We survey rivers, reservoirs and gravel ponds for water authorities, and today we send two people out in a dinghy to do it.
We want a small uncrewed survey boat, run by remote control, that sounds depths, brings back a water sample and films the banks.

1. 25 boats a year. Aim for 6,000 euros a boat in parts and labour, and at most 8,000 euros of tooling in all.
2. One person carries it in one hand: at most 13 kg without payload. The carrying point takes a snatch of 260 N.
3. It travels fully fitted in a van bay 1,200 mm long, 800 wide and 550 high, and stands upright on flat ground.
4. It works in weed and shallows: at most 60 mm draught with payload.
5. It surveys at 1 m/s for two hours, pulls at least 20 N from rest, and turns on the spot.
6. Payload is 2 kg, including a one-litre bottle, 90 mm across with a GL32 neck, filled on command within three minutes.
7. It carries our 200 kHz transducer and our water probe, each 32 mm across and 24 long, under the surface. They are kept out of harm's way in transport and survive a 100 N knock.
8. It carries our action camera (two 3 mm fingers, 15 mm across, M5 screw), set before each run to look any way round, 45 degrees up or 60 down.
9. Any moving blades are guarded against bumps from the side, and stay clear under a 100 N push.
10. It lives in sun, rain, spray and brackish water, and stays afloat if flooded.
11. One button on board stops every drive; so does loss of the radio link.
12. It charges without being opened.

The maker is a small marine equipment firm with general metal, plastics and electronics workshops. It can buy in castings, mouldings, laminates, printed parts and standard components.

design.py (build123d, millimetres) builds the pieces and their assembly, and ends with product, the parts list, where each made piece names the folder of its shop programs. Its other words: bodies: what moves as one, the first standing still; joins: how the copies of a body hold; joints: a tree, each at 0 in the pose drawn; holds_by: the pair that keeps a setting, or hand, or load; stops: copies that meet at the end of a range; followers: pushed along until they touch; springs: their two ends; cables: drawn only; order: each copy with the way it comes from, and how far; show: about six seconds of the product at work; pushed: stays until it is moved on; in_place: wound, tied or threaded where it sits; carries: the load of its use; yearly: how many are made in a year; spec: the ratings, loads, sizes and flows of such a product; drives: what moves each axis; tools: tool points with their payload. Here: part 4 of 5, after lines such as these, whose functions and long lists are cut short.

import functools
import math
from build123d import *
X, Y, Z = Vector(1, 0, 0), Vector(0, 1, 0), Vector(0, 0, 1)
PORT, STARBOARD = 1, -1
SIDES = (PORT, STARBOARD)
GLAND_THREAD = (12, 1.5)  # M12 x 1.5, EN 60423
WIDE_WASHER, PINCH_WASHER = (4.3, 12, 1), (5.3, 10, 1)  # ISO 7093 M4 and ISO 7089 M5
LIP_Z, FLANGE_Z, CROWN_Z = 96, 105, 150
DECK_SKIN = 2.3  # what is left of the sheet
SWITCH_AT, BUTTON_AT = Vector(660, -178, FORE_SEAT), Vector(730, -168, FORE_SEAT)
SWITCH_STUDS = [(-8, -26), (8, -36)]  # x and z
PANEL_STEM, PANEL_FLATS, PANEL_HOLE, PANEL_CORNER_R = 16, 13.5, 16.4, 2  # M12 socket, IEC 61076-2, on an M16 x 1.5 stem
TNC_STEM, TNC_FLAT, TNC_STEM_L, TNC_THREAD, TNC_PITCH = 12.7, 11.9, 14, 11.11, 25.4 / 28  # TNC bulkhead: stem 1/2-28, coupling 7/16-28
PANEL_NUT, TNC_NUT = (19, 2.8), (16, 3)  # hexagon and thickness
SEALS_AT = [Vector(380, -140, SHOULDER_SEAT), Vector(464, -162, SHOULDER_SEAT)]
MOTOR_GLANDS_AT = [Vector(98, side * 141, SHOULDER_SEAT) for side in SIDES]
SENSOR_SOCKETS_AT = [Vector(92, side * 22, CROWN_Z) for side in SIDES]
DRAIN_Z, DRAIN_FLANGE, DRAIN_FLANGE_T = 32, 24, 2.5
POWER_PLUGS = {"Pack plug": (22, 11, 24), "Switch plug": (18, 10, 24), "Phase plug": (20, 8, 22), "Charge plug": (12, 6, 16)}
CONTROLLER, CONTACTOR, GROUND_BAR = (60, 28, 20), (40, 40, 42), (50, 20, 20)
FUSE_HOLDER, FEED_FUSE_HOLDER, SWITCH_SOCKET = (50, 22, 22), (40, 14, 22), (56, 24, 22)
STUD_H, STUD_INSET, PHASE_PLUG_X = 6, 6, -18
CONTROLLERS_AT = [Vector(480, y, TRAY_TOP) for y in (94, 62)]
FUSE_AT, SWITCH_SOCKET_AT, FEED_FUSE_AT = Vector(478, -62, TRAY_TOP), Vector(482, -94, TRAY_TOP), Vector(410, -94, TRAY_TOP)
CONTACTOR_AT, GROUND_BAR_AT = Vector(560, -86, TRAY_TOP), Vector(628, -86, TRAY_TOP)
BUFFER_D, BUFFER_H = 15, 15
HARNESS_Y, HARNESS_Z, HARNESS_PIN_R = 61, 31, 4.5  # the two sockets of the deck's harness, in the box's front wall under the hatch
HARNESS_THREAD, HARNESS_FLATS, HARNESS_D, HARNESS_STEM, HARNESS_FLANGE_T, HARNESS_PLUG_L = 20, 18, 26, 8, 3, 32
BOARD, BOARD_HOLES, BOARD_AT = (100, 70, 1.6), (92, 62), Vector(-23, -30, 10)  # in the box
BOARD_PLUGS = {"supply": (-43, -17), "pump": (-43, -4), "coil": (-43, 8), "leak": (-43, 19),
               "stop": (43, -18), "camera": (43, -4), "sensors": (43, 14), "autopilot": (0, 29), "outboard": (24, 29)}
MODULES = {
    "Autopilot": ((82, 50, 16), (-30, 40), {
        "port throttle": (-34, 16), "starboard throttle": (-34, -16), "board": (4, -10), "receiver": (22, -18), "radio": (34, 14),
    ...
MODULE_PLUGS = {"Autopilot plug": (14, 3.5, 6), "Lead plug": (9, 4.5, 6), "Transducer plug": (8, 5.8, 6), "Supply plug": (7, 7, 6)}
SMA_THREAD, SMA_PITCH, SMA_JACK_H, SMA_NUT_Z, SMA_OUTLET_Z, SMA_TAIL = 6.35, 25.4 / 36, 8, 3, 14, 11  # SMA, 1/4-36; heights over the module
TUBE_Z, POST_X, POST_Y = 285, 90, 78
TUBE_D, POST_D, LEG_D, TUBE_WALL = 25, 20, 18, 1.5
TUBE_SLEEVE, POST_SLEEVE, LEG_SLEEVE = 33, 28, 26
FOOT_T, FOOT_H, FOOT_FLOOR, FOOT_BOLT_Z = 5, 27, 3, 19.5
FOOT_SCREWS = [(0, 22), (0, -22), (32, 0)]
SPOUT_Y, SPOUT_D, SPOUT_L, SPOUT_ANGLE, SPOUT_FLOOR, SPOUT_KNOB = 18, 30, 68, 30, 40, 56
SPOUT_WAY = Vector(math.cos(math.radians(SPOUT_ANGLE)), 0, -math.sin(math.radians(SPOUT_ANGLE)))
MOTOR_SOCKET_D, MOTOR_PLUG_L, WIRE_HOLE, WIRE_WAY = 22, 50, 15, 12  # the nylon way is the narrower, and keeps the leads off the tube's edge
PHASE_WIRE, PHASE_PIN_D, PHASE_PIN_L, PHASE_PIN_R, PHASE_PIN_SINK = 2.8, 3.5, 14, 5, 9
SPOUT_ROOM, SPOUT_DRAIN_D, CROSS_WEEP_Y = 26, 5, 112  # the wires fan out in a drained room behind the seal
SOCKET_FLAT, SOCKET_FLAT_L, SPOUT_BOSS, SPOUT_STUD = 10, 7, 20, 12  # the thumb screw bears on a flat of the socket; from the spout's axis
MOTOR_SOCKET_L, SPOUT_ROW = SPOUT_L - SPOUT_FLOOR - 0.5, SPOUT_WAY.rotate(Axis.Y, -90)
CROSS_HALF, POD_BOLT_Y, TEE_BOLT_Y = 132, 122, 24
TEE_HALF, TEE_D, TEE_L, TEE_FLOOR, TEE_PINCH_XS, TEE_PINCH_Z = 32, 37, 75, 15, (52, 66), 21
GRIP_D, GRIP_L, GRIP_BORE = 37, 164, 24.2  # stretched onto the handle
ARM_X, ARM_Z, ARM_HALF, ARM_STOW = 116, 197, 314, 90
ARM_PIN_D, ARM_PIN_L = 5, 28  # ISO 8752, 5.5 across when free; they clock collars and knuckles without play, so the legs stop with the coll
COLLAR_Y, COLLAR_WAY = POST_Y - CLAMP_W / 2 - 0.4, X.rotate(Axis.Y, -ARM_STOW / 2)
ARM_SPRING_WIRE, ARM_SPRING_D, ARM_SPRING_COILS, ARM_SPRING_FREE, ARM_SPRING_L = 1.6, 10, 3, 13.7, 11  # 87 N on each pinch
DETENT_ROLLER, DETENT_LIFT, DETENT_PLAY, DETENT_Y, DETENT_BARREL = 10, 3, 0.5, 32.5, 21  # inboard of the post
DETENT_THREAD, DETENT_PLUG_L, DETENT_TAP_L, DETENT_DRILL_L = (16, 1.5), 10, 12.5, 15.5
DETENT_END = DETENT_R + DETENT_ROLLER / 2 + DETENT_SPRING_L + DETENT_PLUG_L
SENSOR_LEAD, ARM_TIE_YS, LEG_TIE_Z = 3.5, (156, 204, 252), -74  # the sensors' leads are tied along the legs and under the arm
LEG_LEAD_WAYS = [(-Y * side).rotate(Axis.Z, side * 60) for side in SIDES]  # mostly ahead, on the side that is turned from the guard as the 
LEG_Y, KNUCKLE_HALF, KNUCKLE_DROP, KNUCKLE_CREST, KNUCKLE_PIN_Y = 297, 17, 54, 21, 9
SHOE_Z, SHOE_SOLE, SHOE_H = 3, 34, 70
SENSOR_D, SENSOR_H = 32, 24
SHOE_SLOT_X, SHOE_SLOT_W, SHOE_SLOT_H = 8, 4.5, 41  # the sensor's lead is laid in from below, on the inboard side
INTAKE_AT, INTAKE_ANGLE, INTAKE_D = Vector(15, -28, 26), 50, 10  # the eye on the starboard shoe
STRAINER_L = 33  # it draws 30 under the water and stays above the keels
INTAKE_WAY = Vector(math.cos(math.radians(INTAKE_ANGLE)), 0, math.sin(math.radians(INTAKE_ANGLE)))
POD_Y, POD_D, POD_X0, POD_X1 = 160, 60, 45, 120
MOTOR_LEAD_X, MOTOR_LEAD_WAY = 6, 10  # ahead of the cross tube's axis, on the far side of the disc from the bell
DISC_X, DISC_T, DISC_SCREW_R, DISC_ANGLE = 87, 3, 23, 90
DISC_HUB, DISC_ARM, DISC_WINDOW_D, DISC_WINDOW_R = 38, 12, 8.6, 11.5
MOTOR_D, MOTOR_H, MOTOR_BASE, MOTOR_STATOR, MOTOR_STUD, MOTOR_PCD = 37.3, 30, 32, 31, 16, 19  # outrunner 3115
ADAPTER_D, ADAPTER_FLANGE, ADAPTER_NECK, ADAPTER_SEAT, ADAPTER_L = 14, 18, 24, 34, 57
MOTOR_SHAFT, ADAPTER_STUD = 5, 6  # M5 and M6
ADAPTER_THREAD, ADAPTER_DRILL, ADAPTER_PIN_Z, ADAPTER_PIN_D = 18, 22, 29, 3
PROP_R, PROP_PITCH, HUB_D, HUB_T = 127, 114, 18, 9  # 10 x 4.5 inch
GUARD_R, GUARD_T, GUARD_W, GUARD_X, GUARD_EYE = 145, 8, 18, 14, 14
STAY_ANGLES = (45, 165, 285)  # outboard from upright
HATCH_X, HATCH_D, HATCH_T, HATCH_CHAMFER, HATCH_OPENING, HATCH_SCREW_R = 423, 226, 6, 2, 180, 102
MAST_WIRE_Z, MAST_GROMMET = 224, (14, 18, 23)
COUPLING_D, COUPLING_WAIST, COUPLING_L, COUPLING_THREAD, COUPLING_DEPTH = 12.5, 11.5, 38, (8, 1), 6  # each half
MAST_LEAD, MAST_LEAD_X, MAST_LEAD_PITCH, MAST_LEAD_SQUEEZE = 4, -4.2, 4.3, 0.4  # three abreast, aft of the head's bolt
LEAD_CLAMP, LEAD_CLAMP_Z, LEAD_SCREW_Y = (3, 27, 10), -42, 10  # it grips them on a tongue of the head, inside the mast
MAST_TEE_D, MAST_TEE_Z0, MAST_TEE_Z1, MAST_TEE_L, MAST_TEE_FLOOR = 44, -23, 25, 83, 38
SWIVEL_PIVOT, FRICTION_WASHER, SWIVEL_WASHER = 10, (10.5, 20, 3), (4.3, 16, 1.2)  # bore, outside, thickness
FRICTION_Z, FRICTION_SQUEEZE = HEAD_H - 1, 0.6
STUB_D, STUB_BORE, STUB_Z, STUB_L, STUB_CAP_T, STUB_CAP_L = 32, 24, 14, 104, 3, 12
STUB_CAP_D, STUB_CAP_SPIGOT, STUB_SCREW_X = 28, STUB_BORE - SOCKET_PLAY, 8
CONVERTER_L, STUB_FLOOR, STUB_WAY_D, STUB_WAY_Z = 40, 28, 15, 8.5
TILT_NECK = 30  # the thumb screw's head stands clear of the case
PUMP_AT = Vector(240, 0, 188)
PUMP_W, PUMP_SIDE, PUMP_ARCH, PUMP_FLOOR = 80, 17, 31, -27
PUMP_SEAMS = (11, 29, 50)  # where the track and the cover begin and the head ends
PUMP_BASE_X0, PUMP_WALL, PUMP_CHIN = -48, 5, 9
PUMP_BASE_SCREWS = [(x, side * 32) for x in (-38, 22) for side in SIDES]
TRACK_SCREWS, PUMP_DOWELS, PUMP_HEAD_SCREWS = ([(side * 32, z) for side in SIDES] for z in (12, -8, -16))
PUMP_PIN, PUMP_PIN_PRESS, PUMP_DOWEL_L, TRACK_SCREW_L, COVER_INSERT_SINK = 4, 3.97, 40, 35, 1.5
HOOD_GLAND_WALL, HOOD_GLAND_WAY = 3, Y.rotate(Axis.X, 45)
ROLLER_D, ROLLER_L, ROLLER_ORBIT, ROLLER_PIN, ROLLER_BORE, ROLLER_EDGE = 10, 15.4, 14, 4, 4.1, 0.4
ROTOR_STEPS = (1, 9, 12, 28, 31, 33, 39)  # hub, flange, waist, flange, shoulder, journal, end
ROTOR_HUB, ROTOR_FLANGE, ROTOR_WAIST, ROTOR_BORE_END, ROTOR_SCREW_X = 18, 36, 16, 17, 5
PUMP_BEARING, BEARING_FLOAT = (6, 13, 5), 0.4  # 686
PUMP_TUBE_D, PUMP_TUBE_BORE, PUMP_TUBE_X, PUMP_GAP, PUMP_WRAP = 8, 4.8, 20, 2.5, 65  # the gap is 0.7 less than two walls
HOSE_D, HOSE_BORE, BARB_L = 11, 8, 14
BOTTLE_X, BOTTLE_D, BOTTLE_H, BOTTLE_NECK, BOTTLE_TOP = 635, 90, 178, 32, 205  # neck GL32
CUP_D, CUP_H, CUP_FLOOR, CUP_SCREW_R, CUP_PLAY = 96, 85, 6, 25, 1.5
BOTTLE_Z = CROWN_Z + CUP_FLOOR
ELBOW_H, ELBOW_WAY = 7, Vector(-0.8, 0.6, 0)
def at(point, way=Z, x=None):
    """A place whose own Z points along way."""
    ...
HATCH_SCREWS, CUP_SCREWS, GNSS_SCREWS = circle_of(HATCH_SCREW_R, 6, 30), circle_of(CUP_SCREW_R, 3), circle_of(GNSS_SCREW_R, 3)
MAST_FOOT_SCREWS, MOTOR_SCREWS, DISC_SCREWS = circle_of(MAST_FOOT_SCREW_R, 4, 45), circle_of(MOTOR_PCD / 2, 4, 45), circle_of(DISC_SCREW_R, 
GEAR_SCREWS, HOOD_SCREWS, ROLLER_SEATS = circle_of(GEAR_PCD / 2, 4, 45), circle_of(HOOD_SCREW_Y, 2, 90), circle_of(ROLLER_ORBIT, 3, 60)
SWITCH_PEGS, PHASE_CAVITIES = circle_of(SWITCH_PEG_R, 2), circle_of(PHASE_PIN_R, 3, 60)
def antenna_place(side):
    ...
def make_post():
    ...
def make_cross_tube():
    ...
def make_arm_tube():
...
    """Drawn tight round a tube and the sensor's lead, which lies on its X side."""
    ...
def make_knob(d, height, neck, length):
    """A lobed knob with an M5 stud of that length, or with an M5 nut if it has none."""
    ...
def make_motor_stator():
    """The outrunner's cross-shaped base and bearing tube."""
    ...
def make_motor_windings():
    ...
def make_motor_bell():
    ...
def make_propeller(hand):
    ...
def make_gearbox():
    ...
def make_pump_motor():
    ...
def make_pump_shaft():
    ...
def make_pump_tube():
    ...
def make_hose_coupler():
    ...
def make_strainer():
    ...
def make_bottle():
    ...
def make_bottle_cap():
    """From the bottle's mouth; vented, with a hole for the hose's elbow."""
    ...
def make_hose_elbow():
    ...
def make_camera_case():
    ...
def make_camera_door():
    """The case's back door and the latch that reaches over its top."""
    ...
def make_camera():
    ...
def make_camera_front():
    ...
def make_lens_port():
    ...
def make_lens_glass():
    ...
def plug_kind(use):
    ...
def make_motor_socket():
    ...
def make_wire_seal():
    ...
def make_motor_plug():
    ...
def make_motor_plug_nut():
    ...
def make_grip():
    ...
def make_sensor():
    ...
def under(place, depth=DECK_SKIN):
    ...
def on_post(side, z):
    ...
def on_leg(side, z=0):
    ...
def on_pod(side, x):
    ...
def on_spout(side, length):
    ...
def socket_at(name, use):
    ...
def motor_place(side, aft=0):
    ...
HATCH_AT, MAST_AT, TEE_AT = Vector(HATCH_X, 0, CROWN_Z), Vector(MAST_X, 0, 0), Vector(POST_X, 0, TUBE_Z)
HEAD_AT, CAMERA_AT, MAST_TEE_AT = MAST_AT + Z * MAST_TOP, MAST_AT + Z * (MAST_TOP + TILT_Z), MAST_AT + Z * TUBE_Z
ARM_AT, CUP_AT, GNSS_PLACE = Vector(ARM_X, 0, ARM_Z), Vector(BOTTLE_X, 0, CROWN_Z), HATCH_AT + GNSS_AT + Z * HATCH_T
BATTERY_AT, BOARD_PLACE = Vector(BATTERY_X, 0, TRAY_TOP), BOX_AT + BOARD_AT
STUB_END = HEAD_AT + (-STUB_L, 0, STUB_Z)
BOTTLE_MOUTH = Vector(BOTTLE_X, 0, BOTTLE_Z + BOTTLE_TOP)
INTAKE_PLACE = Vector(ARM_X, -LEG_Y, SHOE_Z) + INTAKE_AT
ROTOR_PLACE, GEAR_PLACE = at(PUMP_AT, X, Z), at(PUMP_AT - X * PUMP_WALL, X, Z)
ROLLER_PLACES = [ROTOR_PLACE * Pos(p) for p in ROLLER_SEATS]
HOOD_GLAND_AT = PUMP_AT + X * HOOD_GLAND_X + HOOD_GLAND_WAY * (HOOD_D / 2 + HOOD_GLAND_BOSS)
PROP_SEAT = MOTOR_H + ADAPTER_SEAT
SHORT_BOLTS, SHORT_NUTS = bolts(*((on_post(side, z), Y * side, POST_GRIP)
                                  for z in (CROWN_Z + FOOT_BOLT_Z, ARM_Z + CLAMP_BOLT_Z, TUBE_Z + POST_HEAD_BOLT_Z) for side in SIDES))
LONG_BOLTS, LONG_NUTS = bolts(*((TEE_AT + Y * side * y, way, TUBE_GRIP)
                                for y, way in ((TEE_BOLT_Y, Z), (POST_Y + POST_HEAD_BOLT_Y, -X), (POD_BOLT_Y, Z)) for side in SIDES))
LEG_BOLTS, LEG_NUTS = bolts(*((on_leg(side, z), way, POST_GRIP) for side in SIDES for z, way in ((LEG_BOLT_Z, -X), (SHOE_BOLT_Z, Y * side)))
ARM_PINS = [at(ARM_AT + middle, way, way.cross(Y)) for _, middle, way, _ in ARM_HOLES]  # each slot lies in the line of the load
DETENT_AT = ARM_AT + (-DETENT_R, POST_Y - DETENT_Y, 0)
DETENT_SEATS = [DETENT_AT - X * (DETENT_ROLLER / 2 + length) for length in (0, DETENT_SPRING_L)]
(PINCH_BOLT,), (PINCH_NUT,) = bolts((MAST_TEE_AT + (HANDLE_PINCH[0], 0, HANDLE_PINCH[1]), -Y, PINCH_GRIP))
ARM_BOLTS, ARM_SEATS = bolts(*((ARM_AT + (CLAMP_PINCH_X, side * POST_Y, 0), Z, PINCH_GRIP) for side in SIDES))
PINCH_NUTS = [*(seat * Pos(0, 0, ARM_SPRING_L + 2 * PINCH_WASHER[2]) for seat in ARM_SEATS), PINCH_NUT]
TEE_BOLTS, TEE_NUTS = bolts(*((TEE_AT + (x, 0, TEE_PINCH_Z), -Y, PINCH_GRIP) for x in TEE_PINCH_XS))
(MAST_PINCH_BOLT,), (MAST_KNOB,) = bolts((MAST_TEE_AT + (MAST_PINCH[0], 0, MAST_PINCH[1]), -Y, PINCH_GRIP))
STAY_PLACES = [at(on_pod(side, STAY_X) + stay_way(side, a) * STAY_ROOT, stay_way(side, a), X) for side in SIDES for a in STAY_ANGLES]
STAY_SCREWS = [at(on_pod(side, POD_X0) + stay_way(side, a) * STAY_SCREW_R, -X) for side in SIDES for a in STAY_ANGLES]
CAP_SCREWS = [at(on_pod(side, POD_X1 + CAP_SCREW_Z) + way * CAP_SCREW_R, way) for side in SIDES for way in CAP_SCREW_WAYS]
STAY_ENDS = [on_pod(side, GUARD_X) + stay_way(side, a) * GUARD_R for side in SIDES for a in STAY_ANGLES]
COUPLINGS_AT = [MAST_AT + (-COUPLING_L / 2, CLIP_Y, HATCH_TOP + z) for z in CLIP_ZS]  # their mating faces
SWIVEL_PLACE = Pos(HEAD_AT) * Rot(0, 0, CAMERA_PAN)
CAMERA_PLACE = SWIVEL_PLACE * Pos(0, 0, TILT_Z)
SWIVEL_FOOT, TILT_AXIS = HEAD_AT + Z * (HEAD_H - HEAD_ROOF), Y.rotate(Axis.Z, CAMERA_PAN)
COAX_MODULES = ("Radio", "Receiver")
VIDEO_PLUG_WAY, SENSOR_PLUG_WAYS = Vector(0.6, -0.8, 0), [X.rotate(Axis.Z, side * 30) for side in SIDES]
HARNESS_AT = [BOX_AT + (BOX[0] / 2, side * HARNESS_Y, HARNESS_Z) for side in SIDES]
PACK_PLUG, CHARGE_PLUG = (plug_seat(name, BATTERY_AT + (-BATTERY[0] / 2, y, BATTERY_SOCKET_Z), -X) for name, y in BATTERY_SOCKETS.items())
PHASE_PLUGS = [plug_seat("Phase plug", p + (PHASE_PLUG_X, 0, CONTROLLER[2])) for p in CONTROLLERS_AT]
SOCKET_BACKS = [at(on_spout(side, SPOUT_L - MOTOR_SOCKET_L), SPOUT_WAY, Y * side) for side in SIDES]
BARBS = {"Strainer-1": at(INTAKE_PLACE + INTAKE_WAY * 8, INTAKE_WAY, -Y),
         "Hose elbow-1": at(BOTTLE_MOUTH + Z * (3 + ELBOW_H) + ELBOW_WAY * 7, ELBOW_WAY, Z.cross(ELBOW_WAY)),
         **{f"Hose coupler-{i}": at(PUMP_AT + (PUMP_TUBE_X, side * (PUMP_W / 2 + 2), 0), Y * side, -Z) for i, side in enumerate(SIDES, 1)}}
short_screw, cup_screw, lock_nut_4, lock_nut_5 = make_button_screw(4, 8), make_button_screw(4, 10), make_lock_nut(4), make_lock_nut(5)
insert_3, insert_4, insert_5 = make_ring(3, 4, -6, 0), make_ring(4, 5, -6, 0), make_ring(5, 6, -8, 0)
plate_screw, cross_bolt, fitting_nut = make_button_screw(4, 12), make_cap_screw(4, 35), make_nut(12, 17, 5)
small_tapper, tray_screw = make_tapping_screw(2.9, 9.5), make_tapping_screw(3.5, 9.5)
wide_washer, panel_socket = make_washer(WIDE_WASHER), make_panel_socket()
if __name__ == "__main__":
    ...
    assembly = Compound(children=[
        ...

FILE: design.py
        Pos(HEAD_AT + Z * FRICTION_Z) * make_ring(*FRICTION_WASHER[:2], 0, FRICTION_WASHER[2]),  # Friction washer-1
        SWIVEL_PLACE * make_camera_swivel(),  # Camera swivel-1
        at(SWIVEL_FOOT, -Z) * insert_4,  # Swivel insert-1
        at(SWIVEL_FOOT, -Z) * make_ring(*SWIVEL_WASHER[:2], 0, SWIVEL_WASHER[2]),  # Swivel washer-1
        at(SWIVEL_FOOT - Z * SWIVEL_WASHER[2], -Z) * short_screw,  # Swivel screw-1
        at(HEAD_AT + (-STUB_FLOOR, 0, STUB_Z), -X) * make_dowel(STUB_BORE - 0.3, CONVERTER_L),  # Video converter-1
        at(STUB_END, -X, Z) * make_stub_cap(),  # Stub cap-1
        at(STUB_END + (STUB_SCREW_X, 0, 1 - STUB_D / 2), -Z) * make_button_screw(3, 10),  # Stub screw-1
        CAMERA_PLACE * make_camera_case(),  # Camera case-1
        CAMERA_PLACE * make_camera_door(),  # Camera door-1
        CAMERA_PLACE * make_camera(),  # Camera-1
        CAMERA_PLACE * make_camera_front(),  # Camera front-1
        CAMERA_PLACE * make_lens_port(),  # Lens port-1
        CAMERA_PLACE * make_lens_glass(),  # Lens glass-1
        CAMERA_PLACE * at(-Y * FINGER_GRIP, -Y) * make_knob(15, 10, TILT_NECK, 20),  # Tilt knob-1
        CAMERA_PLACE * at(Y * FINGER_GRIP, Y, X) * make_cap_nut(),  # Tilt nut-1

        Pos(PUMP_AT) * make_pump_base(),  # Pump base-1
        *[Pos(PUMP_AT.X + x, y, CROWN_Z + FOOT_T) * plate_screw for x, y in PUMP_BASE_SCREWS],  # Pump base screw
        GEAR_PLACE * make_gearbox(),  # Pump gearbox-1
        GEAR_PLACE * make_pump_motor(),  # Pump motor-1
        GEAR_PLACE * make_pump_shaft(),  # Pump shaft-1
        *[GEAR_PLACE * Pos(p + Z * (PUMP_WALL - 2)) * make_button_screw(3, 8) for p in GEAR_SCREWS + HOOD_SCREWS],  # Upright screw
        Pos(PUMP_AT) * make_pump_hood(),  # Pump hood-1
        at(HOOD_GLAND_AT - HOOD_GLAND_WAY * HOOD_GLAND_WALL, -HOOD_GLAND_WAY, X.cross(HOOD_GLAND_WAY)) * fitting_nut,  # Hood nut-1
        *[GEAR_PLACE * Pos(p) * insert_3 for p in HOOD_SCREWS],  # Hood insert
        ROTOR_PLACE * make_pump_rotor(),  # Pump rotor-1
        at(PUMP_AT + (ROTOR_SCREW_X, 0, 8)) * make_set_screw(4, 5),  # Rotor set screw-1
        *[place * Pos(0, 0, PUMP_TUBE_X - ROLLER_L / 2) * make_pump_roller() for place in ROLLER_PLACES],  # Pump roller
        *[place * Pos(0, 0, ROTOR_STEPS[1]) * make_dowel(ROLLER_PIN, ROTOR_STEPS[4] - ROTOR_STEPS[1]) for place in ROLLER_PLACES],  # Roller pin
        Pos(PUMP_AT) * make_pump_body(),  # Pump body-1
        Pos(PUMP_AT) * make_pump_tube(),  # Pump tube-1
        Pos(PUMP_AT) * make_pump_track(),  # Pump track-1
        Pos(PUMP_AT) * make_pump_cover(),  # Pump cover-1
        ROTOR_PLACE * Pos(0, 0, ROTOR_STEPS[5]) * make_ring(PUMP_BEARING[0], 8.2, 0, PUMP_BEARING[2]),  # Pump bearing inner-1
        ROTOR_PLACE * Pos(0, 0, ROTOR_STEPS[5]) * make_ring(8.4, PUMP_BEARING[1], 0, PUMP_BEARING[2]),  # Pump bearing outer-1
        *[at(PUMP_AT + (PUMP_SEAMS[1] + COVER_INSERT_SINK, y, z), -X) * insert_3 for y, z in TRACK_SCREWS + PUMP_HEAD_SCREWS],  # Cover insert
        *[at(PUMP_AT + (-PUMP_WALL, y, z), X) * make_dowel(PUMP_PIN, PUMP_DOWEL_L) for y, z in PUMP_DOWELS],  # Pump dowel
        *[at(PUMP_AT + (-PUMP_WALL, y, z), -X) * make_shoulder_screw(PUMP_PIN, TRACK_SCREW_L, 3, 6) for y, z in TRACK_SCREWS],  # Track screw
        *[at(PUMP_AT + (-PUMP_WALL, y, z), -X) * make_cap_screw(3, 40) for y, z in PUMP_HEAD_SCREWS],  # Pump head screw
        *[at(PUMP_AT + (PUMP_TUBE_X, side * PUMP_W / 2, 0), Y * side) * make_hose_coupler() for side in SIDES],  # Hose coupler
        Pos(CUP_AT) * make_cup(),  # Cup-1
        *[Pos(CUP_AT + p + Z * CUP_FLOOR / 2) * cup_screw for p in CUP_SCREWS],  # Cup screw
        Pos(BOTTLE_X, 0, BOTTLE_Z) * make_bottle(),  # Bottle-1
        Pos(BOTTLE_MOUTH) * make_bottle_cap(),  # Bottle cap-1
        at(BOTTLE_MOUTH + Z * 3, Z, ELBOW_WAY) * make_hose_elbow(),  # Hose elbow-1
        *[place * make_ring(HOSE_BORE, HOSE_D, 0, BARB_L) for place in BARBS.values()],  # Hose end
        *[place * Pos(0, 0, 4) * make_hose_tie() for place in BARBS.values()],  # Hose tie

        *[Pos(on_post(side, CROWN_Z)) * make_foot() for side in SIDES],  # Foot
        *[Pos(on_post(side, CROWN_Z + FOOT_T) + screw) * plate_screw for side in SIDES for screw in FOOT_SCREWS],  # Foot screw
        *[Pos(on_post(side, CROWN_Z + FOOT_FLOOR)) * make_post() for side in SIDES],  # Post
        Pos(ARM_AT - Y * POST_Y) * make_cross_clamp(),  # Cross clamp-1
        Pos(ARM_AT + Y * POST_Y) * make_detent_clamp(),  # Detent clamp-1
        at(DETENT_AT - Y * DETENT_ROLLER / 2, Y) * make_dowel(DETENT_ROLLER, DETENT_ROLLER),  # Detent roller-1
        at(DETENT_SEATS[0], -X) * make_detent_spring(),  # Detent spring-1
        at(DETENT_SEATS[1] - X * DETENT_PLUG_L, -X) * make_screw_plug(DETENT_THREAD[0], DETENT_PLUG_L),  # Detent screw-1
        Pos(TEE_AT) * make_cross_tube(),  # Cross tube-1
        Pos(TEE_AT) * make_centre_tee(),  # Centre tee-1
        Pos(TEE_AT + X * TEE_FLOOR) * make_handle(),  # Handle-1
        at(MAST_TEE_AT - X * (MAST_TEE_L + GRIP_L), X) * make_grip(),  # Grip-1
        *[place * cross_bolt for place in SHORT_BOLTS],  # Post bolt
        *[place * lock_nut_4 for place in SHORT_NUTS],  # Post nut
        *[place * wide_washer for place in SHORT_BOLTS + SHORT_NUTS],  # Post washer
        *[place * make_cap_screw(4, 40) for place in LONG_BOLTS],  # Cross tube bolt
        *[place * lock_nut_4 for place in LONG_NUTS],  # Cross tube nut
        *[place * wide_washer for place in LONG_BOLTS + LONG_NUTS],  # Cross tube washer
        *[place * make_cap_screw(4, 25) for place in TEE_BOLTS],  # Tee bolt
        *[place * lock_nut_4 for place in TEE_NUTS],  # Tee nut
        *[place * wide_washer for place in TEE_BOLTS + TEE_NUTS],  # Tee washer
        PINCH_BOLT * make_cap_screw(5, 25),  # Pinch bolt-1
        *[under(place, 0) * make_ring(*PINCH_WASHER[:2], 0, PINCH_WASHER[2]) for place in (PINCH_BOLT, MAST_PINCH_BOLT, PINCH_NUT, MAST_KNOB)],  # Pinch washer
        *[place * make_cap_screw(5, 40) for place in ARM_BOLTS],  # Arm pinch bolt
        *[seat * Pos(0, 0, z) * make_ring(*PINCH_WASHER[:2], 0, PINCH_WASHER[2]) for z in (0, PINCH_WASHER[2] + ARM_SPRING_L) for seat in ARM_SEATS],  # Arm washer
        *[seat * Pos(0, 0, PINCH_WASHER[2]) * make_arm_spring() for seat in ARM_SEATS],  # Arm spring
        *[place * lock_nut_5 for place in PINCH_NUTS],  # Pinch nut
        *[back * Pos(0, 0, MOTOR_SOCKET_L) * make_motor_socket() for back in SOCKET_BACKS],  # Motor socket
        *[back * Pos(p + Z * PHASE_PIN_SINK) * make_dowel(PHASE_PIN_D, PHASE_PIN_L) for back in SOCKET_BACKS for p in PHASE_CAVITIES],  # Phase pin
        *[back * make_wire_seal() for back in SOCKET_BACKS],  # Wire seal
        *[at(on_spout(side, SPOUT_L + 4), SPOUT_WAY) * make_motor_plug() for side in SIDES],  # Motor plug
        *[at(on_spout(side, SPOUT_L + 4), SPOUT_WAY) * make_motor_plug_nut() for side in SIDES],  # Motor plug nut
        *[at(on_spout(side, SPOUT_KNOB) + Y * side * SPOUT_BOSS, Y * side) * insert_5 for side in SIDES],  # Spout insert
        *[at(on_spout(side, SPOUT_KNOB) + Y * side * (SOCKET_FLAT + SPOUT_STUD), Y * side) * make_knob(22, 7, 1, SPOUT_STUD) for side in SIDES],  # Spout knob

        Pos(ARM_AT) * make_arm_tube(),  # Arm tube-1
        *[at(ARM_AT + Y * side * y, -Y, -Z) * make_cable_tie(POST_D) for side in SIDES for y in ARM_TIE_YS],  # Arm tie
        *[at(on_leg(side, LEG_TIE_Z), -Z * side, way) * make_cable_tie(LEG_D) for side, way in zip(SIDES, LEG_LEAD_WAYS)],  # Leg tie
        *[at(ARM_AT + Y * side * COLLAR_Y, -Y * side, COLLAR_WAY) * make_stop_collar() for side in SIDES],  # Stop collar
        *[place * make_spring_pin(ARM_PIN_D, ARM_PIN_L) for place in ARM_PINS],  # Arm pin
        *[at(on_leg(side), Z, X * side) * make_knuckle() for side in SIDES],  # Knuckle
        *[at(ARM_AT + Y * side * ARM_HALF, Y * side, X) * make_arm_plug() for side in SIDES],  # Arm plug
        *[Pos(on_leg(side)) * make_leg() for side in SIDES],  # Leg
        Pos(ARM_X, LEG_Y, SHOE_Z) * make_port_shoe(),  # Port shoe-1
        Pos(ARM_X, -LEG_Y, SHOE_Z) * make_starboard_shoe(),  # Starboard shoe-1
        Pos(ARM_X, LEG_Y, SHOE_Z) * make_sensor(),  # Water probe-1
        Pos(ARM_X, -LEG_Y, SHOE_Z) * make_sensor(),  # Transducer-1
        at(INTAKE_PLACE, INTAKE_WAY) * make_strainer(),  # Strainer-1
        at(INTAKE_PLACE - INTAKE_WAY * 6, -INTAKE_WAY) * make_nut(INTAKE_D, 14, 3),  # Strainer nut-1
        *[place * cross_bolt for place in LEG_BOLTS],  # Leg bolt
        *[place * lock_nut_4 for place in LEG_NUTS],  # Leg nut
        *[place * wide_washer for place in LEG_BOLTS + LEG_NUTS],  # Leg washer

        Pos(on_pod(PORT, 0)) * make_port_pod(),  # Port pod-1
        Pos(on_pod(STARBOARD, 0)) * make_starboard_pod(),  # Starboard pod-1
        *[motor_place(side, -DISC_T) * make_motor_disc() for side in SIDES],  # Motor disc
        *[motor_place(side, -DISC_T) * Pos(DISC_WINDOW_R, 0) * make_disc_grommet() for side in SIDES],  # Disc grommet
        *[motor_place(side, -DISC_T) * under(Pos(p), 0) * small_tapper for side in SIDES for p in DISC_SCREWS],  # Disc screw
        *[motor_place(side) * make_motor_stator() for side in SIDES],  # Motor stator
        *[motor_place(side) * make_motor_windings() for side in SIDES],  # Motor windings

        *[motor_place(side, z) * make_ring(5.02, 11, 0, 5) for side in SIDES for z in (1, MOTOR_H - 8)],  # Motor bearing
        *[motor_place(side) * make_motor_bell() for side in SIDES],  # Motor bell
        *[motor_place(side, -DISC_T) * under(Pos(p), 0) * make_cap_screw(3, 6) for side in SIDES for p in MOTOR_SCREWS],  # Motor screw
        *[motor_place(side, MOTOR_H) * make_propeller_adapter() for side in SIDES],  # Propeller adapter
        motor_place(PORT, PROP_SEAT) * Rot(0, 0, 90) * make_propeller(1),  # Port propeller-1
        motor_place(STARBOARD, PROP_SEAT) * Rot(0, 0, 90) * make_propeller(-1),  # Starboard propeller-1
        *[motor_place(side, PROP_SEAT + HUB_T) * make_lock_nut(6, 14) for side in SIDES],  # Propeller nut
        *[at(on_pod(side, POD_X1), X, Z) * make_pod_cap() for side in SIDES],  # Pod cap
        *[place * small_tapper for place in CAP_SCREWS],  # Cap screw
        *[place * insert_4 for place in STAY_SCREWS],  # Stay insert
        *[place * make_set_screw(4, 10) for place in STAY_SCREWS],  # Stay screw
        *[place * make_stay() for place in STAY_PLACES],  # Stay
        *[at(p + X * GUARD_W, X) * make_nut(6, 10, 3) for p in STAY_ENDS],  # Stay thin nut
        *[at(on_pod(side, GUARD_X), X, stay_way(side, STAY_ANGLES[0])) * make_guard() for side in SIDES],  # Guard
        *[at(p, -X) * make_lock_nut(6) for p in STAY_ENDS],  # Stay lock nut
    ])


# Product

BLACK, ORANGE, WHITE, STEEL, ANODISED = "#1b1b1d plastic", "#ff4a12 plastic", "#ece8e4 plastic", "stainless steel", "black anodised"
BLACK_LEAD, RED_LEAD, GREY_LEAD, HOSE = "black rubber", "#c02018 rubber", "#808488 rubber", "#f0e6e0 rubber"


def copies(name, last=1, first=1):
    return [f"{name}-{i}" for i in range(first, last + 1)]


def made(material, finish, *names, **more):
    return {name: {"folder": name.lower().replace(" ", "_"), "material": material, "finish": finish, **more} for name in names}


def standard(size, *names, finish=STEEL, material="stainless steel 316"):
    return {name: {"bought": size, "finish": finish, "material": material} for name in names}


def unit(name, bought, material, finish, grams, *threads, **more):
    return {name: {"bought": bought, "material": material, "finish": finish, "grams": grams, **({"threads": list(threads)} if threads else {}), **more}}


def thread(male, d, pitch, z0, z1, p=Vector()):
    return {"male": male, "d": d, "pitch": pitch, "from": [p.X, p.Y, z0], "to": [p.X, p.Y, z1]}


def put(names, way=Z, travel=60, **more):
    return {"put": [names] if isinstance(names, str) else names, "from": list(way), "travel": travel, **more}


def fit(name, places, travel, first=1, last=None):
    """Steps for copies that each come in along their own Z."""
    ways = {}
    for i in range(first, (last or len(places)) + 1):
        ways.setdefault(tuple(round(v, 6) for v in places[i - 1].z_axis.direction), []).append(f"{name}-{i}")
    return [put(names, way, travel) for way, names in ways.items()]


def bolt_up(name, heads, nuts, travel, first=1, last=None):
    """Steps for cross bolts, each with a washer under its head and one under its nut."""
    count, last = len(heads), last or len(heads)
    return [*fit(f"{name} washer", heads, 10, first, last), *fit(f"{name} bolt", heads, travel, first, last),
            *fit(f"{name} washer", heads + nuts, 10, count + first, count + last), *fit(f"{name} nut", nuts, 10, first, last)]


def group(name, *steps):
    return {"group": name, "steps": list(steps)}


def lead(d, finish, *corners, bend=0):
    """A cable through corners, each rounded to four diameters or to bend. A corner on a moving body is (body, point)."""
    bodies, points = zip(*((c[0], Vector(c[1])) if isinstance(c, tuple) and isinstance(c[0], str) else ("hull", Vector(c)) for c in corners))
    ways = [(b - a).normalized() for a, b in zip(points, points[1:])]
    wanted = [0, *((bend or 4 * d) * math.tan(math.radians(a.get_angle(b)) / 2) for a, b in zip(ways, ways[1:])), 0]
    room = [min(1, (b - a).length / (u + v + 0.001)) for a, b, u, v in zip(points, points[1:], wanted, wanted[1:])]
    through = [(bodies[0], points[0], ways[0])]
    for i in range(1, len(points) - 1):
        back = wanted[i] * min(room[i - 1], room[i])
        through += [(bodies[i], points[i] - ways[i - 1] * back, ways[i - 1]), (bodies[i], points[i] + ways[i] * back, ways[i])]
    through.append((bodies[-1], points[-1], ways[-1]))
    kept = [a for a, b in zip(through, through[1:]) if (b[1] - a[1]).length > 1] + through[-1:]
    return {"d": d, "finish": finish, "through": [[body, list(p), list(way)] for body, p, way in kept]}


def loom(d, finish, start, level, *via, end):
    """A cable in the hull: it leaves its terminal upright, runs at a level by way of (x, y) or (x, y, z), and meets the other upright."""
    run = [Vector(*p, level) if len(p) == 2 else Vector(p) for p in via]
    last = via[-1][2] if via and len(via[-1]) == 3 else level
    return lead(d, finish, start, (start.X, start.Y, level), *run, (end.X, end.Y, last), end)


def top(place, size, x=0, y=0):
    return place + (x, y, size[2])


def plug(name, y=0):
    return top(BOARD_PLACE, BOARD, *BOARD_PLUGS[name]) + Y * y


def port(name, use):
    return socket_at(name, use) + Z * MODULE_PLUGS[plug_kind(use)][2]


def down_from(point, level):
    return Vector(point.X, point.Y, level)


def studs(place, size):
    """A power unit's after and forward stud."""
    return [top(place, size, side * (size[0] / 2 - STUD_INSET)) for side in (-1, 1)]


def tail(name, seat, x=0):
    """Where a lead leaves a power plug."""
    return (seat * Pos(x, 0, POWER_PLUGS[name][2])).position


BOX_LEVEL, ARCH_LEVEL, CRADLE_LEVEL, DECK_LEVEL = 74, 60, 103, 100  # through the box's cable ways, stud to stud, over the pack, under the deck
STUD_IN, STUD_OUT = (SWITCH_AT + (x, 22, z - DECK_SKIN) for x, z in SWITCH_STUDS)
(FUSE_IN, FUSE_OUT), (SWITCHED, UNSWITCHED) = studs(FUSE_AT, FUSE_HOLDER), studs(SWITCH_SOCKET_AT, SWITCH_SOCKET)
(CONTACT_IN, CONTACT_OUT), (FEED_OUT, FEED_IN) = studs(CONTACTOR_AT, CONTACTOR), studs(FEED_FUSE_AT, FEED_FUSE_HOLDER)
GROUND_OUT, GROUND_IN = studs(GROUND_BAR_AT, GROUND_BAR)
PACK_PLUS, PACK_MINUS = (tail("Pack plug", PACK_PLUG, x) for x in (-2.6, 2.6))


def controller_pair(i):
    """Plus and minus, one on the other, over the pack to a motor controller."""
    plus, minus = (top(CONTROLLERS_AT[i], CONTROLLER, 24, y) for y in (-8, -2.8))
    x = CONTACT_OUT.X + 10 - 6 * i
    return [loom(5, RED_LEAD, CONTACT_OUT, CRADLE_LEVEL, (x, plus.Y), end=plus),
            loom(5, BLACK_LEAD, GROUND_OUT, CRADLE_LEVEL + 5.2, (x - 6, -56), (x, minus.Y), end=minus)]


def motor_cable(side, level, *via):
    """From the plug on a controller through the deck to the plug on a pod's spout."""
    start, gland = tail("Phase plug", PHASE_PLUGS[SIDES.index(side)]), MOTOR_GLANDS_AT[SIDES.index(side)]
    end = on_spout(side, SPOUT_L + MOTOR_PLUG_L)
    return lead(8, BLACK_LEAD, start, down_from(start, level), *((x, y, level) for x, y in via), down_from(gland, level), down_from(gland, 224),
                (end.X + 22, side * 152, 217), end + SPOUT_WAY * 32, end)


def phase_wires(side):
    """Bunched through the disc's grommet, then abreast round a bight that lets the socket be drawn out, past the pod's bolt and down the spout."""
    inboard, x, bight = -Y * side, POST_X + MOTOR_LEAD_X, POD_X1 - 2.5
    window = [on_pod(side, at_x) - inboard * DISC_WINDOW_R for at_x in (DISC_X - 5.5, DISC_X + 2 * DISC_T)]
    way = [on_pod(side, bight) - inboard * 19, on_pod(side, bight) + inboard * 10, on_pod(side, x) + inboard * 10, Vector(x, side * POD_BOLT_Y, TUBE_Z)]
    holes = sorted(((SOCKET_BACKS[SIDES.index(side)] * Pos(p)).position for p in PHASE_CAVITIES), key=lambda p: p.Z)
    return [lead(PHASE_WIRE, BLACK_LEAD, *(p + (Y * PHASE_WIRE / math.sqrt(3)).rotate(Axis.X, 120 * i) for p in window), *(p + Z * i * PHASE_WIRE for p in way),
                 *(on_spout(side, length) + SPOUT_ROW * i * PHASE_WIRE for length in (MOTOR_LEAD_X, SPOUT_ROOM - 2)),
                 hole - SPOUT_WAY * 3, hole + SPOUT_WAY * PHASE_PIN_SINK, bend=9) for i, hole in zip((-1, 0, 1), holes)]


def sensor_cable(side):
    """Out of the shoe's slot, up the leg and along the arm under their ties, and through a slack loop to the plug on the afterdeck."""
    i, inboard, r = SIDES.index(side), -Y * side, SENSOR_LEAD / 2
    slot, way, turn = Vector(ARM_X + SHOE_SLOT_X, side * LEG_Y, SHOE_Z) - inboard * 3, LEG_LEAD_WAYS[i], 3.1 * SENSOR_LEAD
    on_arm = [slot + Z * SENSOR_H, slot + Z * (SENSOR_H + turn), slot + Z * (SENSOR_H + turn) + inboard * 2 * turn, slot + Z * SHOE_H + inboard * 2 * turn,
              *(on_leg(side, LEG_TIE_Z + z) + way * (LEG_D / 2 + r) for z in (-14, 5)), on_leg(side, -KNUCKLE_DROP) + way * (LEG_SLEEVE / 2 + 3),
              on_leg(side, -POST_D / 2 - r) + inboard * (KNUCKLE_HALF + 4), ARM_AT + (0, side * (ARM_TIE_YS[0] - 9), -POST_D / 2 - r)]
    outlet = SENSOR_SOCKETS_AT[i] + Z * 14
    return lead(SENSOR_LEAD, BLACK_LEAD, *(("arm", p) for p in on_arm), (128, side * 122, 154), (123, side * 92, 164),
                *(outlet + SENSOR_PLUG_WAYS[i] * reach for reach in (38, 24)))


def harness_pin(side, pin):
    """One of the six places round a harness socket's middle, or with no number the middle itself."""
    return HARNESS_AT[SIDES.index(side)] + (Vector() if pin is None else (Y * HARNESS_PIN_R).rotate(Axis.X, 60 * pin))


def harness(side, pin, *via):
    """The corners of a lead of the deck's harness: from its plug up to its own level, then by way of (x, y) or (x, y, z)."""
    start, level = harness_pin(side, pin) + X * (HARNESS_FLANGE_T + HARNESS_PLUG_L), DECK_LEVEL + 3.5 * pin
    riser = start + X * (22 + HARNESS_AT[0].Z - start.Z)
    return [start, riser, down_from(riser, level), *(Vector(*p, level) if len(p) == 2 else Vector(p) for p in map(tuple, via))]


def up_to(fitting, stem=10):
    """The last corners of a lead that meets a deck fitting from below."""
    return [(fitting.X, fitting.Y), fitting - Z * stem]


def box_lead(side, pin, end, straight=12):
    """From the back of a harness socket to a plug in the box."""
    start = harness_pin(side, pin) - X * HARNESS_STEM
    return lead(3, GREY_LEAD, start, start - X * straight, down_from(end, start.Z), end)


def coax_lead(side, pin):
    """From the coaxial contact of a harness socket to the SMA plug on a module."""
    start, end = harness_pin(side, pin) - X * HARNESS_STEM, socket_at(COAX_MODULES[SIDES.index(side)], "antenna") + (SMA_TAIL, 0, SMA_OUTLET_Z)
    return lead(3, BLACK_LEAD, start, start - X * 10, end + X * 5, end)


def antenna_cable(side, pin):
    below = [(antenna_place(side) * Pos(0, 0, z)).position for z in (-44, -TNC_STEM_L)]
    return lead(3, BLACK_LEAD, *harness(side, pin, (430, side * 146), (530, side * 146), (620, side * 146, 68), (700, side * 146, 68), *below))


def mast_cable(lane, *outside):
    """In at the mast's port side, and up through the lead clamp to the converter in the head."""
    y = lane * MAST_LEAD_PITCH
    inside = MAST_AT + (y, y, 0)
    return lead(MAST_LEAD, BLACK_LEAD, *outside, (inside.X, 50 + 6 * lane, MAST_WIRE_Z - 6), down_from(inside, MAST_WIRE_Z + 2),
                *(HEAD_AT + (MAST_LEAD_X, y, z) for z in (LEAD_CLAMP_Z - LEAD_CLAMP[2], STUB_WAY_Z)), HEAD_AT + (-STUB_FLOOR, y, STUB_WAY_Z), bend=16)


def coupled_leads(i, *coil):
    """From the harness through a deck seal and round the mast's front to a coupling's socket, and on from its plug into the mast."""
    socket, plug_end = (COUPLINGS_AT[i] + X * side * COUPLING_L for side in SIDES)
    turn = plug_end - X * 16
    return [lead(MAST_LEAD, BLACK_LEAD, *harness(STARBOARD, i + 1, *up_to(SEALS_AT[i], -26)), *coil, socket, bend=16),
            mast_cable(1 - i, plug_end, turn, turn + Y * 27)]


def pod_steps(side):
    i, name = SIDES.index(side), "Port" if side == PORT else "Starboard"
    one, stays = f"-{i + 1}", (3 * i + 1, 3 * i + 3)
    return [
        group(f"{name} motor", {"put": ["Motor stator" + one, "Motor windings" + one, "Motor bell" + one, *copies("Motor bearing", 2 * i + 2, 2 * i + 1)]},
              put("Motor disc" + one, X), put(copies("Motor screw", 4 * i + 4, 4 * i + 1), X, 20), put("Disc grommet" + one, X, 20),
              put("Propeller adapter" + one, -X)),
        put(f"@{name} motor", X, 130), put(copies("Disc screw", *stays[::-1]), X),
        # The motor's wires are drawn through the cross tube, out of the spout and through their seal, pinned into the socket, and drawn back into the nose.
        group(f"{name} socket", {"put": ["Motor socket" + one]}, put(copies("Phase pin", *stays[::-1]), -SPOUT_WAY, 30), put("Wire seal" + one, -SPOUT_WAY, 15)),
        put(f"@{name} socket", SPOUT_WAY, 40), put("Spout knob" + one, Y * side, 20), put("Pod cap" + one, X),
        *fit("Cap screw", CAP_SCREWS, 20, 2 * i + 1, 2 * i + 2),
        *fit("Stay", STAY_PLACES, 20, *stays), *fit("Stay screw", STAY_SCREWS, 20, *stays), put(copies("Stay thin nut", *stays[::-1]), -X),
        put(f"{name} propeller-1", -X), put("Propeller nut" + one, -X),
        put("Guard" + one, -X), put(copies("Stay lock nut", *stays[::-1]), -X)]


def by_hatch(name, place, off):
    """A step through the open hatch: from its seat by the move off, to the hatch's middle, and up."""
    aside = Vector(place) + off
    return {"put": [name], "path": [list(off), [HATCH_X - aside.X, -aside.Y, 0], [0, 0, 140]]}


def leg_group(side):
    i, name = SIDES.index(side), "Port" if side == PORT else "Starboard"
    one, sensor = f"-{i + 1}", "Water probe-1" if side == PORT else "Transducer-1"
    return group(f"{name} leg", {"put": [f"{name} shoe-1"]}, put(sensor, -Z), put("Leg" + one), put("Knuckle" + one),
                 *bolt_up("Leg", LEG_BOLTS, LEG_NUTS, 45, 2 * i + 1, 2 * i + 2),
                 *([put("Strainer-1", INTAKE_WAY), put("Strainer nut-1", -INTAKE_WAY, STRAINER_L)] if side == STARBOARD else []))


def arm_steps(side):
    """What slides onto one end of the arm's tube; the pins are pressed in on the bench."""
    i, (name, clamp) = SIDES.index(side), ("Port", "Detent clamp-1") if side == PORT else ("Starboard", "Cross clamp-1")
    return [put(f"Stop collar-{i + 1}", Y * side, ARM_HALF), *fit("Arm pin", ARM_PINS, 35, 2 * i + 1, 2 * i + 1), put(clamp, Y * side, ARM_HALF),
            put(f"@{name} leg", Y * side), put(f"Arm plug-{i + 1}", Y * side), *fit("Arm pin", ARM_PINS, 35, 2 * i + 2, 2 * i + 2)]


MOTOR = "brushless outrunner motor 37 x 30, 900 KV, 14.8 V 40 A, coated windings, stainless bearings"
GEAR_MOTOR = "planetary gear motor 36 mm, 12 V, 300 rpm, 0.6 N m"
PUMP_BALL_BEARING = "sealed stainless ball bearing 686-2RS, 6 x 13 x 5"
ACTION_CAMERA = "action camera with video output, 5 V 3 W, in its waterproof case"
MAIN_SWITCH = "rotary battery switch 100 A 32 V, IP67, M22 panel mount with two locating pegs"
SATELLITE = "GNSS antenna with compass, puck 66, 5 V 0.3 W"
SATELLITE_PLUG = "circular cable plug M12, 8 pins, straight, 30 V, 2 A"
MOTOR_PLUG = "waterproof cable plug, 3 poles, 50 A, IP68"
PACK = "lithium battery pack 14.8 V 20 Ah, 60 A, with protection board, thermistor, pull loop, a power socket and a charge socket fused at 10 A"
FILLING_CAP = "vented filling cap GL32 with an elbow for 8 mm hose"
STEM = thread(True, *GLAND_THREAD, 0, -10)
PANEL_THREADS = (thread(True, PANEL_STEM, 1.5, 0, -10), thread(True, 12, 1, 3, 10))
SMA_JACKS = {name: thread(True, SMA_THREAD, SMA_PITCH, size[2], size[2] + SMA_JACK_H, Vector(sockets["antenna"]))
             for name, (size, _, sockets) in MODULES.items() if name in COAX_MODULES}
DETENT_TAP = {**thread(False, *DETENT_THREAD, 0, 0), "from": [-DETENT_END, -DETENT_Y, 0], "to": [DETENT_TAP_L - DETENT_END, -DETENT_Y, 0]}
CROSS_WASHER = ("large washer ISO7093 M4, 12 x 1, A4, blackened", "stainless steel 316", "blackened steel", 0.77)
NYLON_NUT = ("lock nut M12 x 1.5, nylon", "PA6", BLACK, 1, thread(False, *GLAND_THREAD, 0, 5))
LARGE_NUT = ("lock nut M16 x 1.5, nylon", "PA6", BLACK, 1.5, thread(False, 16, 1.5, 0, 5))
ANGLED_PLUG = ("circular cable plug M12, 8 pins, angled, 30 V, 2 A", "PA6", BLACK, 14, thread(False, 12, 1, 0, 7))
CABLE_TIE = ("cable tie 2.5 wide, UV-stabilised nylon", "PA6", BLACK, 0.3)
MODULE_COPIES = [f"{name}-1" for name in MODULES]
ROLLER_RATIO = -(ROLLER_ORBIT + ROLLER_D / 2) / (ROLLER_D / 2)  # they roll on the tube
ANTENNA_BACKINGS = ["Port antenna backing-1", "Starboard antenna backing-1"]
CAMERA_PARTS = ["Camera case-1", "Camera door-1", "Camera-1", "Camera front-1", "Lens port-1", "Lens glass-1"]

product = {
    "name": "Survey and sampling airboat",
    "yearly": 25,
    "pieces": {
        **made("ASA", ORANGE, "Deck"),
        **made("ASA", BLACK, "Hull", "Hatch"),
        **made("ABS", BLACK, "Rim", "Frame", "Bearer"),
        **made("foam", "black rubber", "Gasket"),  # closed-cell EPDM sponge, ASTM D1056 2A1, 20 kPa at a quarter's squeeze
        **made("foam", "#cfd6da plastic", "Side foam", "Stern foam", "Bow foam"),  # a lighter closed-cell foam
        **made("acrylic", "clear", "Box lid"),
        **made("FR4", "green", "Control board"),
        **made("aluminium 5052-H32", "aluminium", "Tray", "Foot backing", "Pump backing", "Cup backing", "Hatch ring", "Motor disc"),
        **made("aluminium 6061-T6", ANODISED, "Post", "Cross tube", "Arm tube", "Leg", "Handle", "Mast"),
        **made("aluminium 6061-T6", "clear anodised", "Pump rotor"),
        **made("aluminium 6061-T6", "clear anodised", "Propeller adapter",
               threads=[thread(False, MOTOR_SHAFT, 0.8, 0, ADAPTER_THREAD), thread(True, ADAPTER_STUD, 1, ADAPTER_SEAT + ADAPTER_STUD, ADAPTER_L)]),
        **made("stainless steel 316", STEEL, "Stay"),  # cold-drawn to a yield of 500 MPa
        **made("PA12", BLACK, "Detent clamp", threads=[DETENT_TAP]),
        **made("PA12", BLACK, "Foot", "Cross clamp", "Stop collar", "Centre tee", "Knuckle", "Port pod", "Starboard pod", "Guard"),
        **made("PA12", BLACK, "Electronics box", "Mast foot", "Mast tee", "Camera head", "Camera swivel", "Pan key", "Pump base", "Pump hood", "Cup"),
        **made("PA12", BLACK, "Battery cradle", "Lead clamp", "Port antenna backing", "Starboard antenna backing"),
        **made("stainless steel 304", STEEL, "Arm spring", "Detent spring"),
        **made("PA12", ORANGE, "Pod cap", "Arm plug", "Port shoe", "Starboard shoe"),
        **made("PA12", WHITE, "Pump body", "Pump track", "Pump cover"),
        **made("acetal (POM)", BLACK, "Stub cap"),  # the black, UV-stabilised grade
        **made("acetal (POM)", WHITE, "Pump roller"),

        # A screw that has no lock nut and doesn't cut its own thread is set in thread locker, or in sealant where it passes deck or hatch.
        **standard("ISO7380 M3x6", "Unit screw"), **standard("ISO7380 M3x8", "Upright screw"), **standard("ISO7380 M3x10", "Stub screw"),
        **standard("ISO7380 M4x8", "Box screw", "Satellite screw", "Swivel screw"), **standard("ISO7380 M4x10", "Cup screw"),
        **standard("ISO7380 M4x12", "Deck screw", "Foot screw", "Pump base screw"),
        **standard("ISO7380 M4x16", "Mast foot bolt"),
        **standard("ISO7380 M5x16", "Hatch screw"), **standard("ISO4762 M3x6", "Motor screw"), **standard("ISO4762 M3x40", "Pump head screw"),
        **standard("ISO4762 M4x25", "Tee bolt"), **standard("ISO4762 M4x35", "Post bolt", "Leg bolt"),
        **standard("ISO4762 M4x40", "Cross tube bolt"), **standard("ISO4762 M4x50", "Mast bolt", "Head bolt"),
        **standard("ISO4762 M5x25", "Pinch bolt"), **standard("ISO4762 M5x30", "Mast pinch bolt"),
        **standard("ISO4762 M5x40", "Arm pinch bolt"), **standard("ISO7089 M5", "Arm washer", "Pinch washer"), **standard("ISO2338 4x40", "Pump dowel"),
        **standard("ISO4026 M4x5", "Rotor set screw"), **standard("ISO4026 M4x10", "Stay screw"),
        **standard("TAPPING 2.9x9.5", "Board screw", "Lid screw", "Disc screw", "Cap screw", "Lead clamp screw"), **standard("TAPPING 3.5x9.5", "Tray screw"),
        **standard("ISO10511 M4", "Buffer nut", "Mast foot nut", "Mast nut", "Head nut", "Post nut", "Cross tube nut", "Tee nut", "Leg nut"),
        **standard("ISO7040 M5", "Pinch nut"), **standard("ISO7040 M6", "Stay lock nut"), **standard("ISO4035 M6", "Stay thin nut"),
        **standard("DIN1587 M5", "Tilt nut"), **standard("CLINCH M3", "Unit nut"), **standard("ISO2338 4x22", "Roller pin"),
        **standard("INSERT M3x6", "Hood insert", "Cover insert", finish="brass", material="brass"),
        **standard("INSERT M4x6", "Rim insert", "Swivel insert", "Stay insert", finish="brass", material="brass"),
        **standard("INSERT M5x8", "Spout insert", finish="brass", material="brass"),
        **standard("GLAND M12", "Small gland", finish=BLACK, material="PA6"), **standard("GLAND M16", "Motor gland", finish=BLACK, material="PA6"),

        **unit("Post washer", *CROSS_WASHER), **unit("Cross tube washer", *CROSS_WASHER), **unit("Tee washer", *CROSS_WASHER),
        **unit("Leg washer", *CROSS_WASHER), **unit("Mast washer", *CROSS_WASHER), **unit("Head washer", *CROSS_WASHER),
        **unit("Arm pin", "slotted spring pin ISO 8752 5 x 28, heavy duty, A2", "stainless steel 304", STEEL, 2.6),
        **unit("Detent roller", "cylindrical roller 10 x 10, hardened stainless", "stainless steel", STEEL, 6.1),
        **unit("Detent screw", "blanking screw M16 x 1.5 x 10 with hexagon socket, glass-filled nylon", "PA6-GF30", BLACK, 3.4,
               thread(True, *DETENT_THREAD, 0, -DETENT_PLUG_L)),
        **unit("Friction washer", "soft rubber washer 10.5 x 20 x 3, 30 Shore", "silicone", "black rubber", 0.8),
        **unit("Hatch seal", "O-ring 210 x 3, 50 Shore, stretched 2 % on its groove", "rubber EPDM", "black rubber", 5.5),
        **unit("Deck spacer", "spacer 4.2 x 8 x 5, nylon", "PA6", BLACK, 0.2),
        **unit("Track screw", "shoulder screw 4 x 35, M3, A2", "stainless steel 304", STEEL, 4.5, thread(True, 3, 0.5, -TRACK_SCREW_L, -TRACK_SCREW_L - 6)),
        **unit("Hatch washer", "bonded seal M5, 5.7 x 10 x 1, stainless and nitrile", "stainless steel 316", STEEL, 0.3),
        **unit("Arm tie", *CABLE_TIE, flexible=True), **unit("Leg tie", *CABLE_TIE, flexible=True),
        **unit("Mast grommet", "soft grommet, bore 14, for an 18 mm hole in a tube", "rubber EPDM", "black rubber", 1.5),
        **unit("Disc grommet", "soft top-hat grommet, bore 6.2, for a hole of 8.6", "silicone", "black rubber", 0.2),
        **unit("Hose end", "silicone hose 8 x 11", "silicone", HOSE, 0.7),  # the part of a hose that lies on its barb
        **unit("Hose tie", "hose tie 2.5 wide, nylon", "PA6", WHITE, 0.3, flexible=True),
        **unit("Strainer nut", "thin panel nut M10x1, hexagon 14, 3 thick, brass", "brass", "nickel", 2.5, thread(False, INTAKE_D, 1, 0, 3)),
        **unit("Swivel washer", "wide washer 4.3 x 16 x 1.2, A4", "stainless steel 316", STEEL, 1.8),
        **unit("Propeller nut", "flanged nylon-insert lock nut M6, DIN 6926, A4", "stainless steel 316", STEEL, 4, thread(False, 6, 1, 0, LOCK_NUTS[6][2])),
        **unit("Fitting nut", *NYLON_NUT), **unit("Hood nut", *NYLON_NUT), **unit("Motor gland nut", *LARGE_NUT), **unit("Drain nut", *LARGE_NUT),
        **unit("Panel nut", "thin panel nut M16x1.5, hexagon 19, 2.8 thick, brass", "brass", "nickel", 2.8, thread(False, PANEL_STEM, 1.5, 0, PANEL_NUT[1])),
        **unit("Antenna nut", "thin panel nut 1/2-28, hexagon 16, 3 thick, brass", "brass", "nickel", 2.4, thread(False, TNC_STEM, TNC_PITCH, 0, TNC_NUT[1])),
        **unit("Harness nut", "panel nut M20 x 1.5, nylon", "PA6", BLACK, 1, thread(False, HARNESS_THREAD, 1.5, 0, 3)),
        **unit("Button nut", "panel nut M19 x 1", "brass", "nickel", 3, thread(False, 19, 1, 0, 3)),
        **unit("Drain socket", "flanged drain socket M16 x 1.5, tapped M12 x 1.5, nylon", "PA6", BLACK, 2,
               thread(True, 16, 1.5, 0, -9), thread(False, *GLAND_THREAD, DRAIN_FLANGE_T, -9)),
        **unit("Drain plug", "drain plug M12 x 1.5 with captive seal and finger tab, nylon", "PA6", BLACK, 3, STEM),
        **unit("Vent", "membrane vent M12 x 1.5, IP68", "PA6", BLACK, 5, STEM),
        **unit("Deck seal", "flat deck cable seal M12 x 1.5, cable 4 mm, IP68", "PA6", BLACK, 3, STEM),
        **unit("Panel socket", "circular panel socket M12, 8 pins, IP68, stem M16 x 1.5 with flats", "PA6", BLACK, 9, *PANEL_THREADS),
        **unit("Sounder socket", "circular panel socket M12, B-coded, 4 pins, 250 V, 4 A, IP68, stem M16 x 1.5 with flats", "PA6", BLACK, 9, *PANEL_THREADS),
        **unit("Pump socket", "circular panel socket M12, 4 pins, 4 A, IP68, stem M16 x 1.5 with flats", "PA6", BLACK, 9, *PANEL_THREADS),
        **unit("Charge socket", "power panel socket M12, T-coded, 12 A, IP68, stem M16 x 1.5 with flats", "PA6", BLACK, 9, *PANEL_THREADS),
        **unit("Pump plug", "short circular cable plug M12, 4 pins, straight, screw terminals, 60 V, 4 A", "PA6", BLACK, 16, thread(False, 12, 1, 0, 7)),
        **unit("Coupling socket", "circular cable socket M8 A, 3 pins, straight, screw terminals, 60 V, 3 A, IP67", "PA6", BLACK, 6,
               thread(False, *COUPLING_THREAD, 0, COUPLING_DEPTH + 1)),
        **unit("Coupling plug", "circular cable plug M8 A, 3 pins, straight, screw terminals, 60 V, 3 A, IP67", "PA6", BLACK, 6,
               thread(True, *COUPLING_THREAD, 0, -COUPLING_DEPTH)),
        **unit("Socket cap", "sealing cap M12 x 1", "PA6", BLACK, 2, thread(False, 12, 1, 0, 7)),
        **unit("Satellite plug", SATELLITE_PLUG, "PA6", ORANGE, 16, thread(False, 12, 1, 0, 7)), **unit("Satellite plug nut", SATELLITE_PLUG, "PA6", WHITE, 2),
        **unit("Video plug", *ANGLED_PLUG), **unit("Sensor plug", *ANGLED_PLUG),
        **unit("Sounder plug", "circular cable plug M12, B-coded, 4 pins, angled, 250 V, 4 A", "PA6", BLACK, 14, thread(False, 12, 1, 0, 7)),
        **unit("Harness socket", "keyed panel socket M20, 250 V, 24 pins of 5 A and one coaxial", "PA6", BLACK, 11,
               thread(True, HARNESS_THREAD, 1.5, 0, -HARNESS_STEM), thread(True, HARNESS_THREAD, 1, HARNESS_FLANGE_T, 12)),
        **unit("Harness plug", "keyed cable plug M20, 250 V, 24 pins of 5 A and one coaxial", "PA6", BLACK, 18, thread(False, HARNESS_THREAD, 1, 0, 9)),
        **unit("Pack plug", "keyed anti-spark cable plug, 2 poles, 90 A", "PA6", "#e0b020 plastic", 10),
        **unit("Switch plug", "keyed cable plug, 2 poles, 60 A", "PA6", "#e0b020 plastic", 7),
        **unit("Phase plug", "keyed cable plug, 3 poles, 60 A", "PA6", "#e0b020 plastic", 6),
        **unit("Charge plug", "keyed cable plug, 2 poles, 15 A", "PA6", "#e0b020 plastic", 2),
        **unit("Switch socket", "keyed chassis socket with two studs, 2 poles, 60 A", "PA6-GF30", BLACK, 26),
        **unit("Phase pin", "latching crimp contact 3.5, 50 A", "brass", "brass", 0.8),
        **unit("Wire seal", "three-way wire seal of the 50 A socket, for wires of 2.5 to 3, IP68", "silicone", "#c02018 rubber", 1.8),
        **unit("Antenna socket", "TNC bulkhead socket, 50 ohm, IP67, stem 1/2-28 with a flat", "brass", "black nickel", 14,
               thread(True, TNC_STEM, TNC_PITCH, 0, -TNC_STEM_L), thread(True, TNC_THREAD, TNC_PITCH, 3, 10)),
        **unit("Antenna", "sheathed whip antenna, 360 mm, TNC plug", "PVC", BLACK, 48, thread(False, TNC_THREAD, TNC_PITCH, 0, 7)),
        **unit("Mode switch", "toggle switch M12 with sealing boot, on-off, 3 A", "PA6", BLACK, 16, thread(True, 12, 1.5, 0, -20)),
        **unit("Stop button", "panel push button 19 mm, latching, flush, normally closed, 5 A, IP67",
               "stainless steel 316", STEEL, 22, thread(True, 19, 1, 0, -12)),
        **unit("Main switch", MAIN_SWITCH, "PA6-GF30", BLACK, 70, thread(True, 22, 1.5, 0, DECK_SKIN + 5)),
        **unit("Switch bezel", MAIN_SWITCH, "PA6", BLACK, 5, thread(False, 22, 1.5, 0, 5)), **unit("Switch knob", MAIN_SWITCH, "PA6", BLACK, 12),
        **unit("Satellite antenna", SATELLITE, "ASA", ORANGE, 42, *(thread(False, 4, 0.7, 0, 5.5, p) for p in GNSS_SCREWS)),
        **unit("Satellite antenna boot", SATELLITE, "PVC", BLACK, 5),
        **unit("Battery", PACK, "lithium polymer", "#23406e plastic", 1750), **unit("Battery loop", PACK, "fabric", "black fabric", 2),
        **unit("Battery strap", "hook-and-loop strap, 20 mm", "fabric", "black fabric", 10, flexible=True),
        **unit("Motor controller", "reversible brushless motor controller, potted, with phase socket, 17 V 40 A", "aluminium", "#b02020 anodised", 58),
        **unit("Contactor", "contactor 80 A, coil 12 V 2 W", "PA6-GF30", BLACK, 75),
        **unit("Ground bar", "bus bar with two studs, 100 A", "PA6-GF30", BLACK, 30),
        **unit("Fuse", "maxi blade fuse 60 A in its holder", "PA6-GF30", "#b02020 plastic", 35),
        **unit("Feed fuse", "blade fuse 5 A in its holder", "PA6-GF30", "#b02020 plastic", 12),
        **unit("Leak probe", "leak probe, two contacts", "PC", "#d8c040 plastic", 3),
        **unit("Buffer", "rubber buffer mount 15 x 15 M4, stud 10 mm and tapped hole", "rubber NR", "black rubber", 7,
               thread(True, 4, 0.7, 0, -10), thread(False, 4, 0.7, BUFFER_H, BUFFER_H - 5)),
        **unit("Autopilot", "autopilot with inertial sensors and logger, 5 V 2 W", "ABS", "#303236 plastic", 40),
        **unit("Receiver", "control receiver 2.4 GHz with SMA jack, 5 V 0.5 W", "ABS", "#303236 plastic", 15, SMA_JACKS["Receiver"]),
        **unit("Radio", "telemetry and video radio with SMA jack, 12 V 3 W", "aluminium", "aluminium", 32, SMA_JACKS["Radio"]),
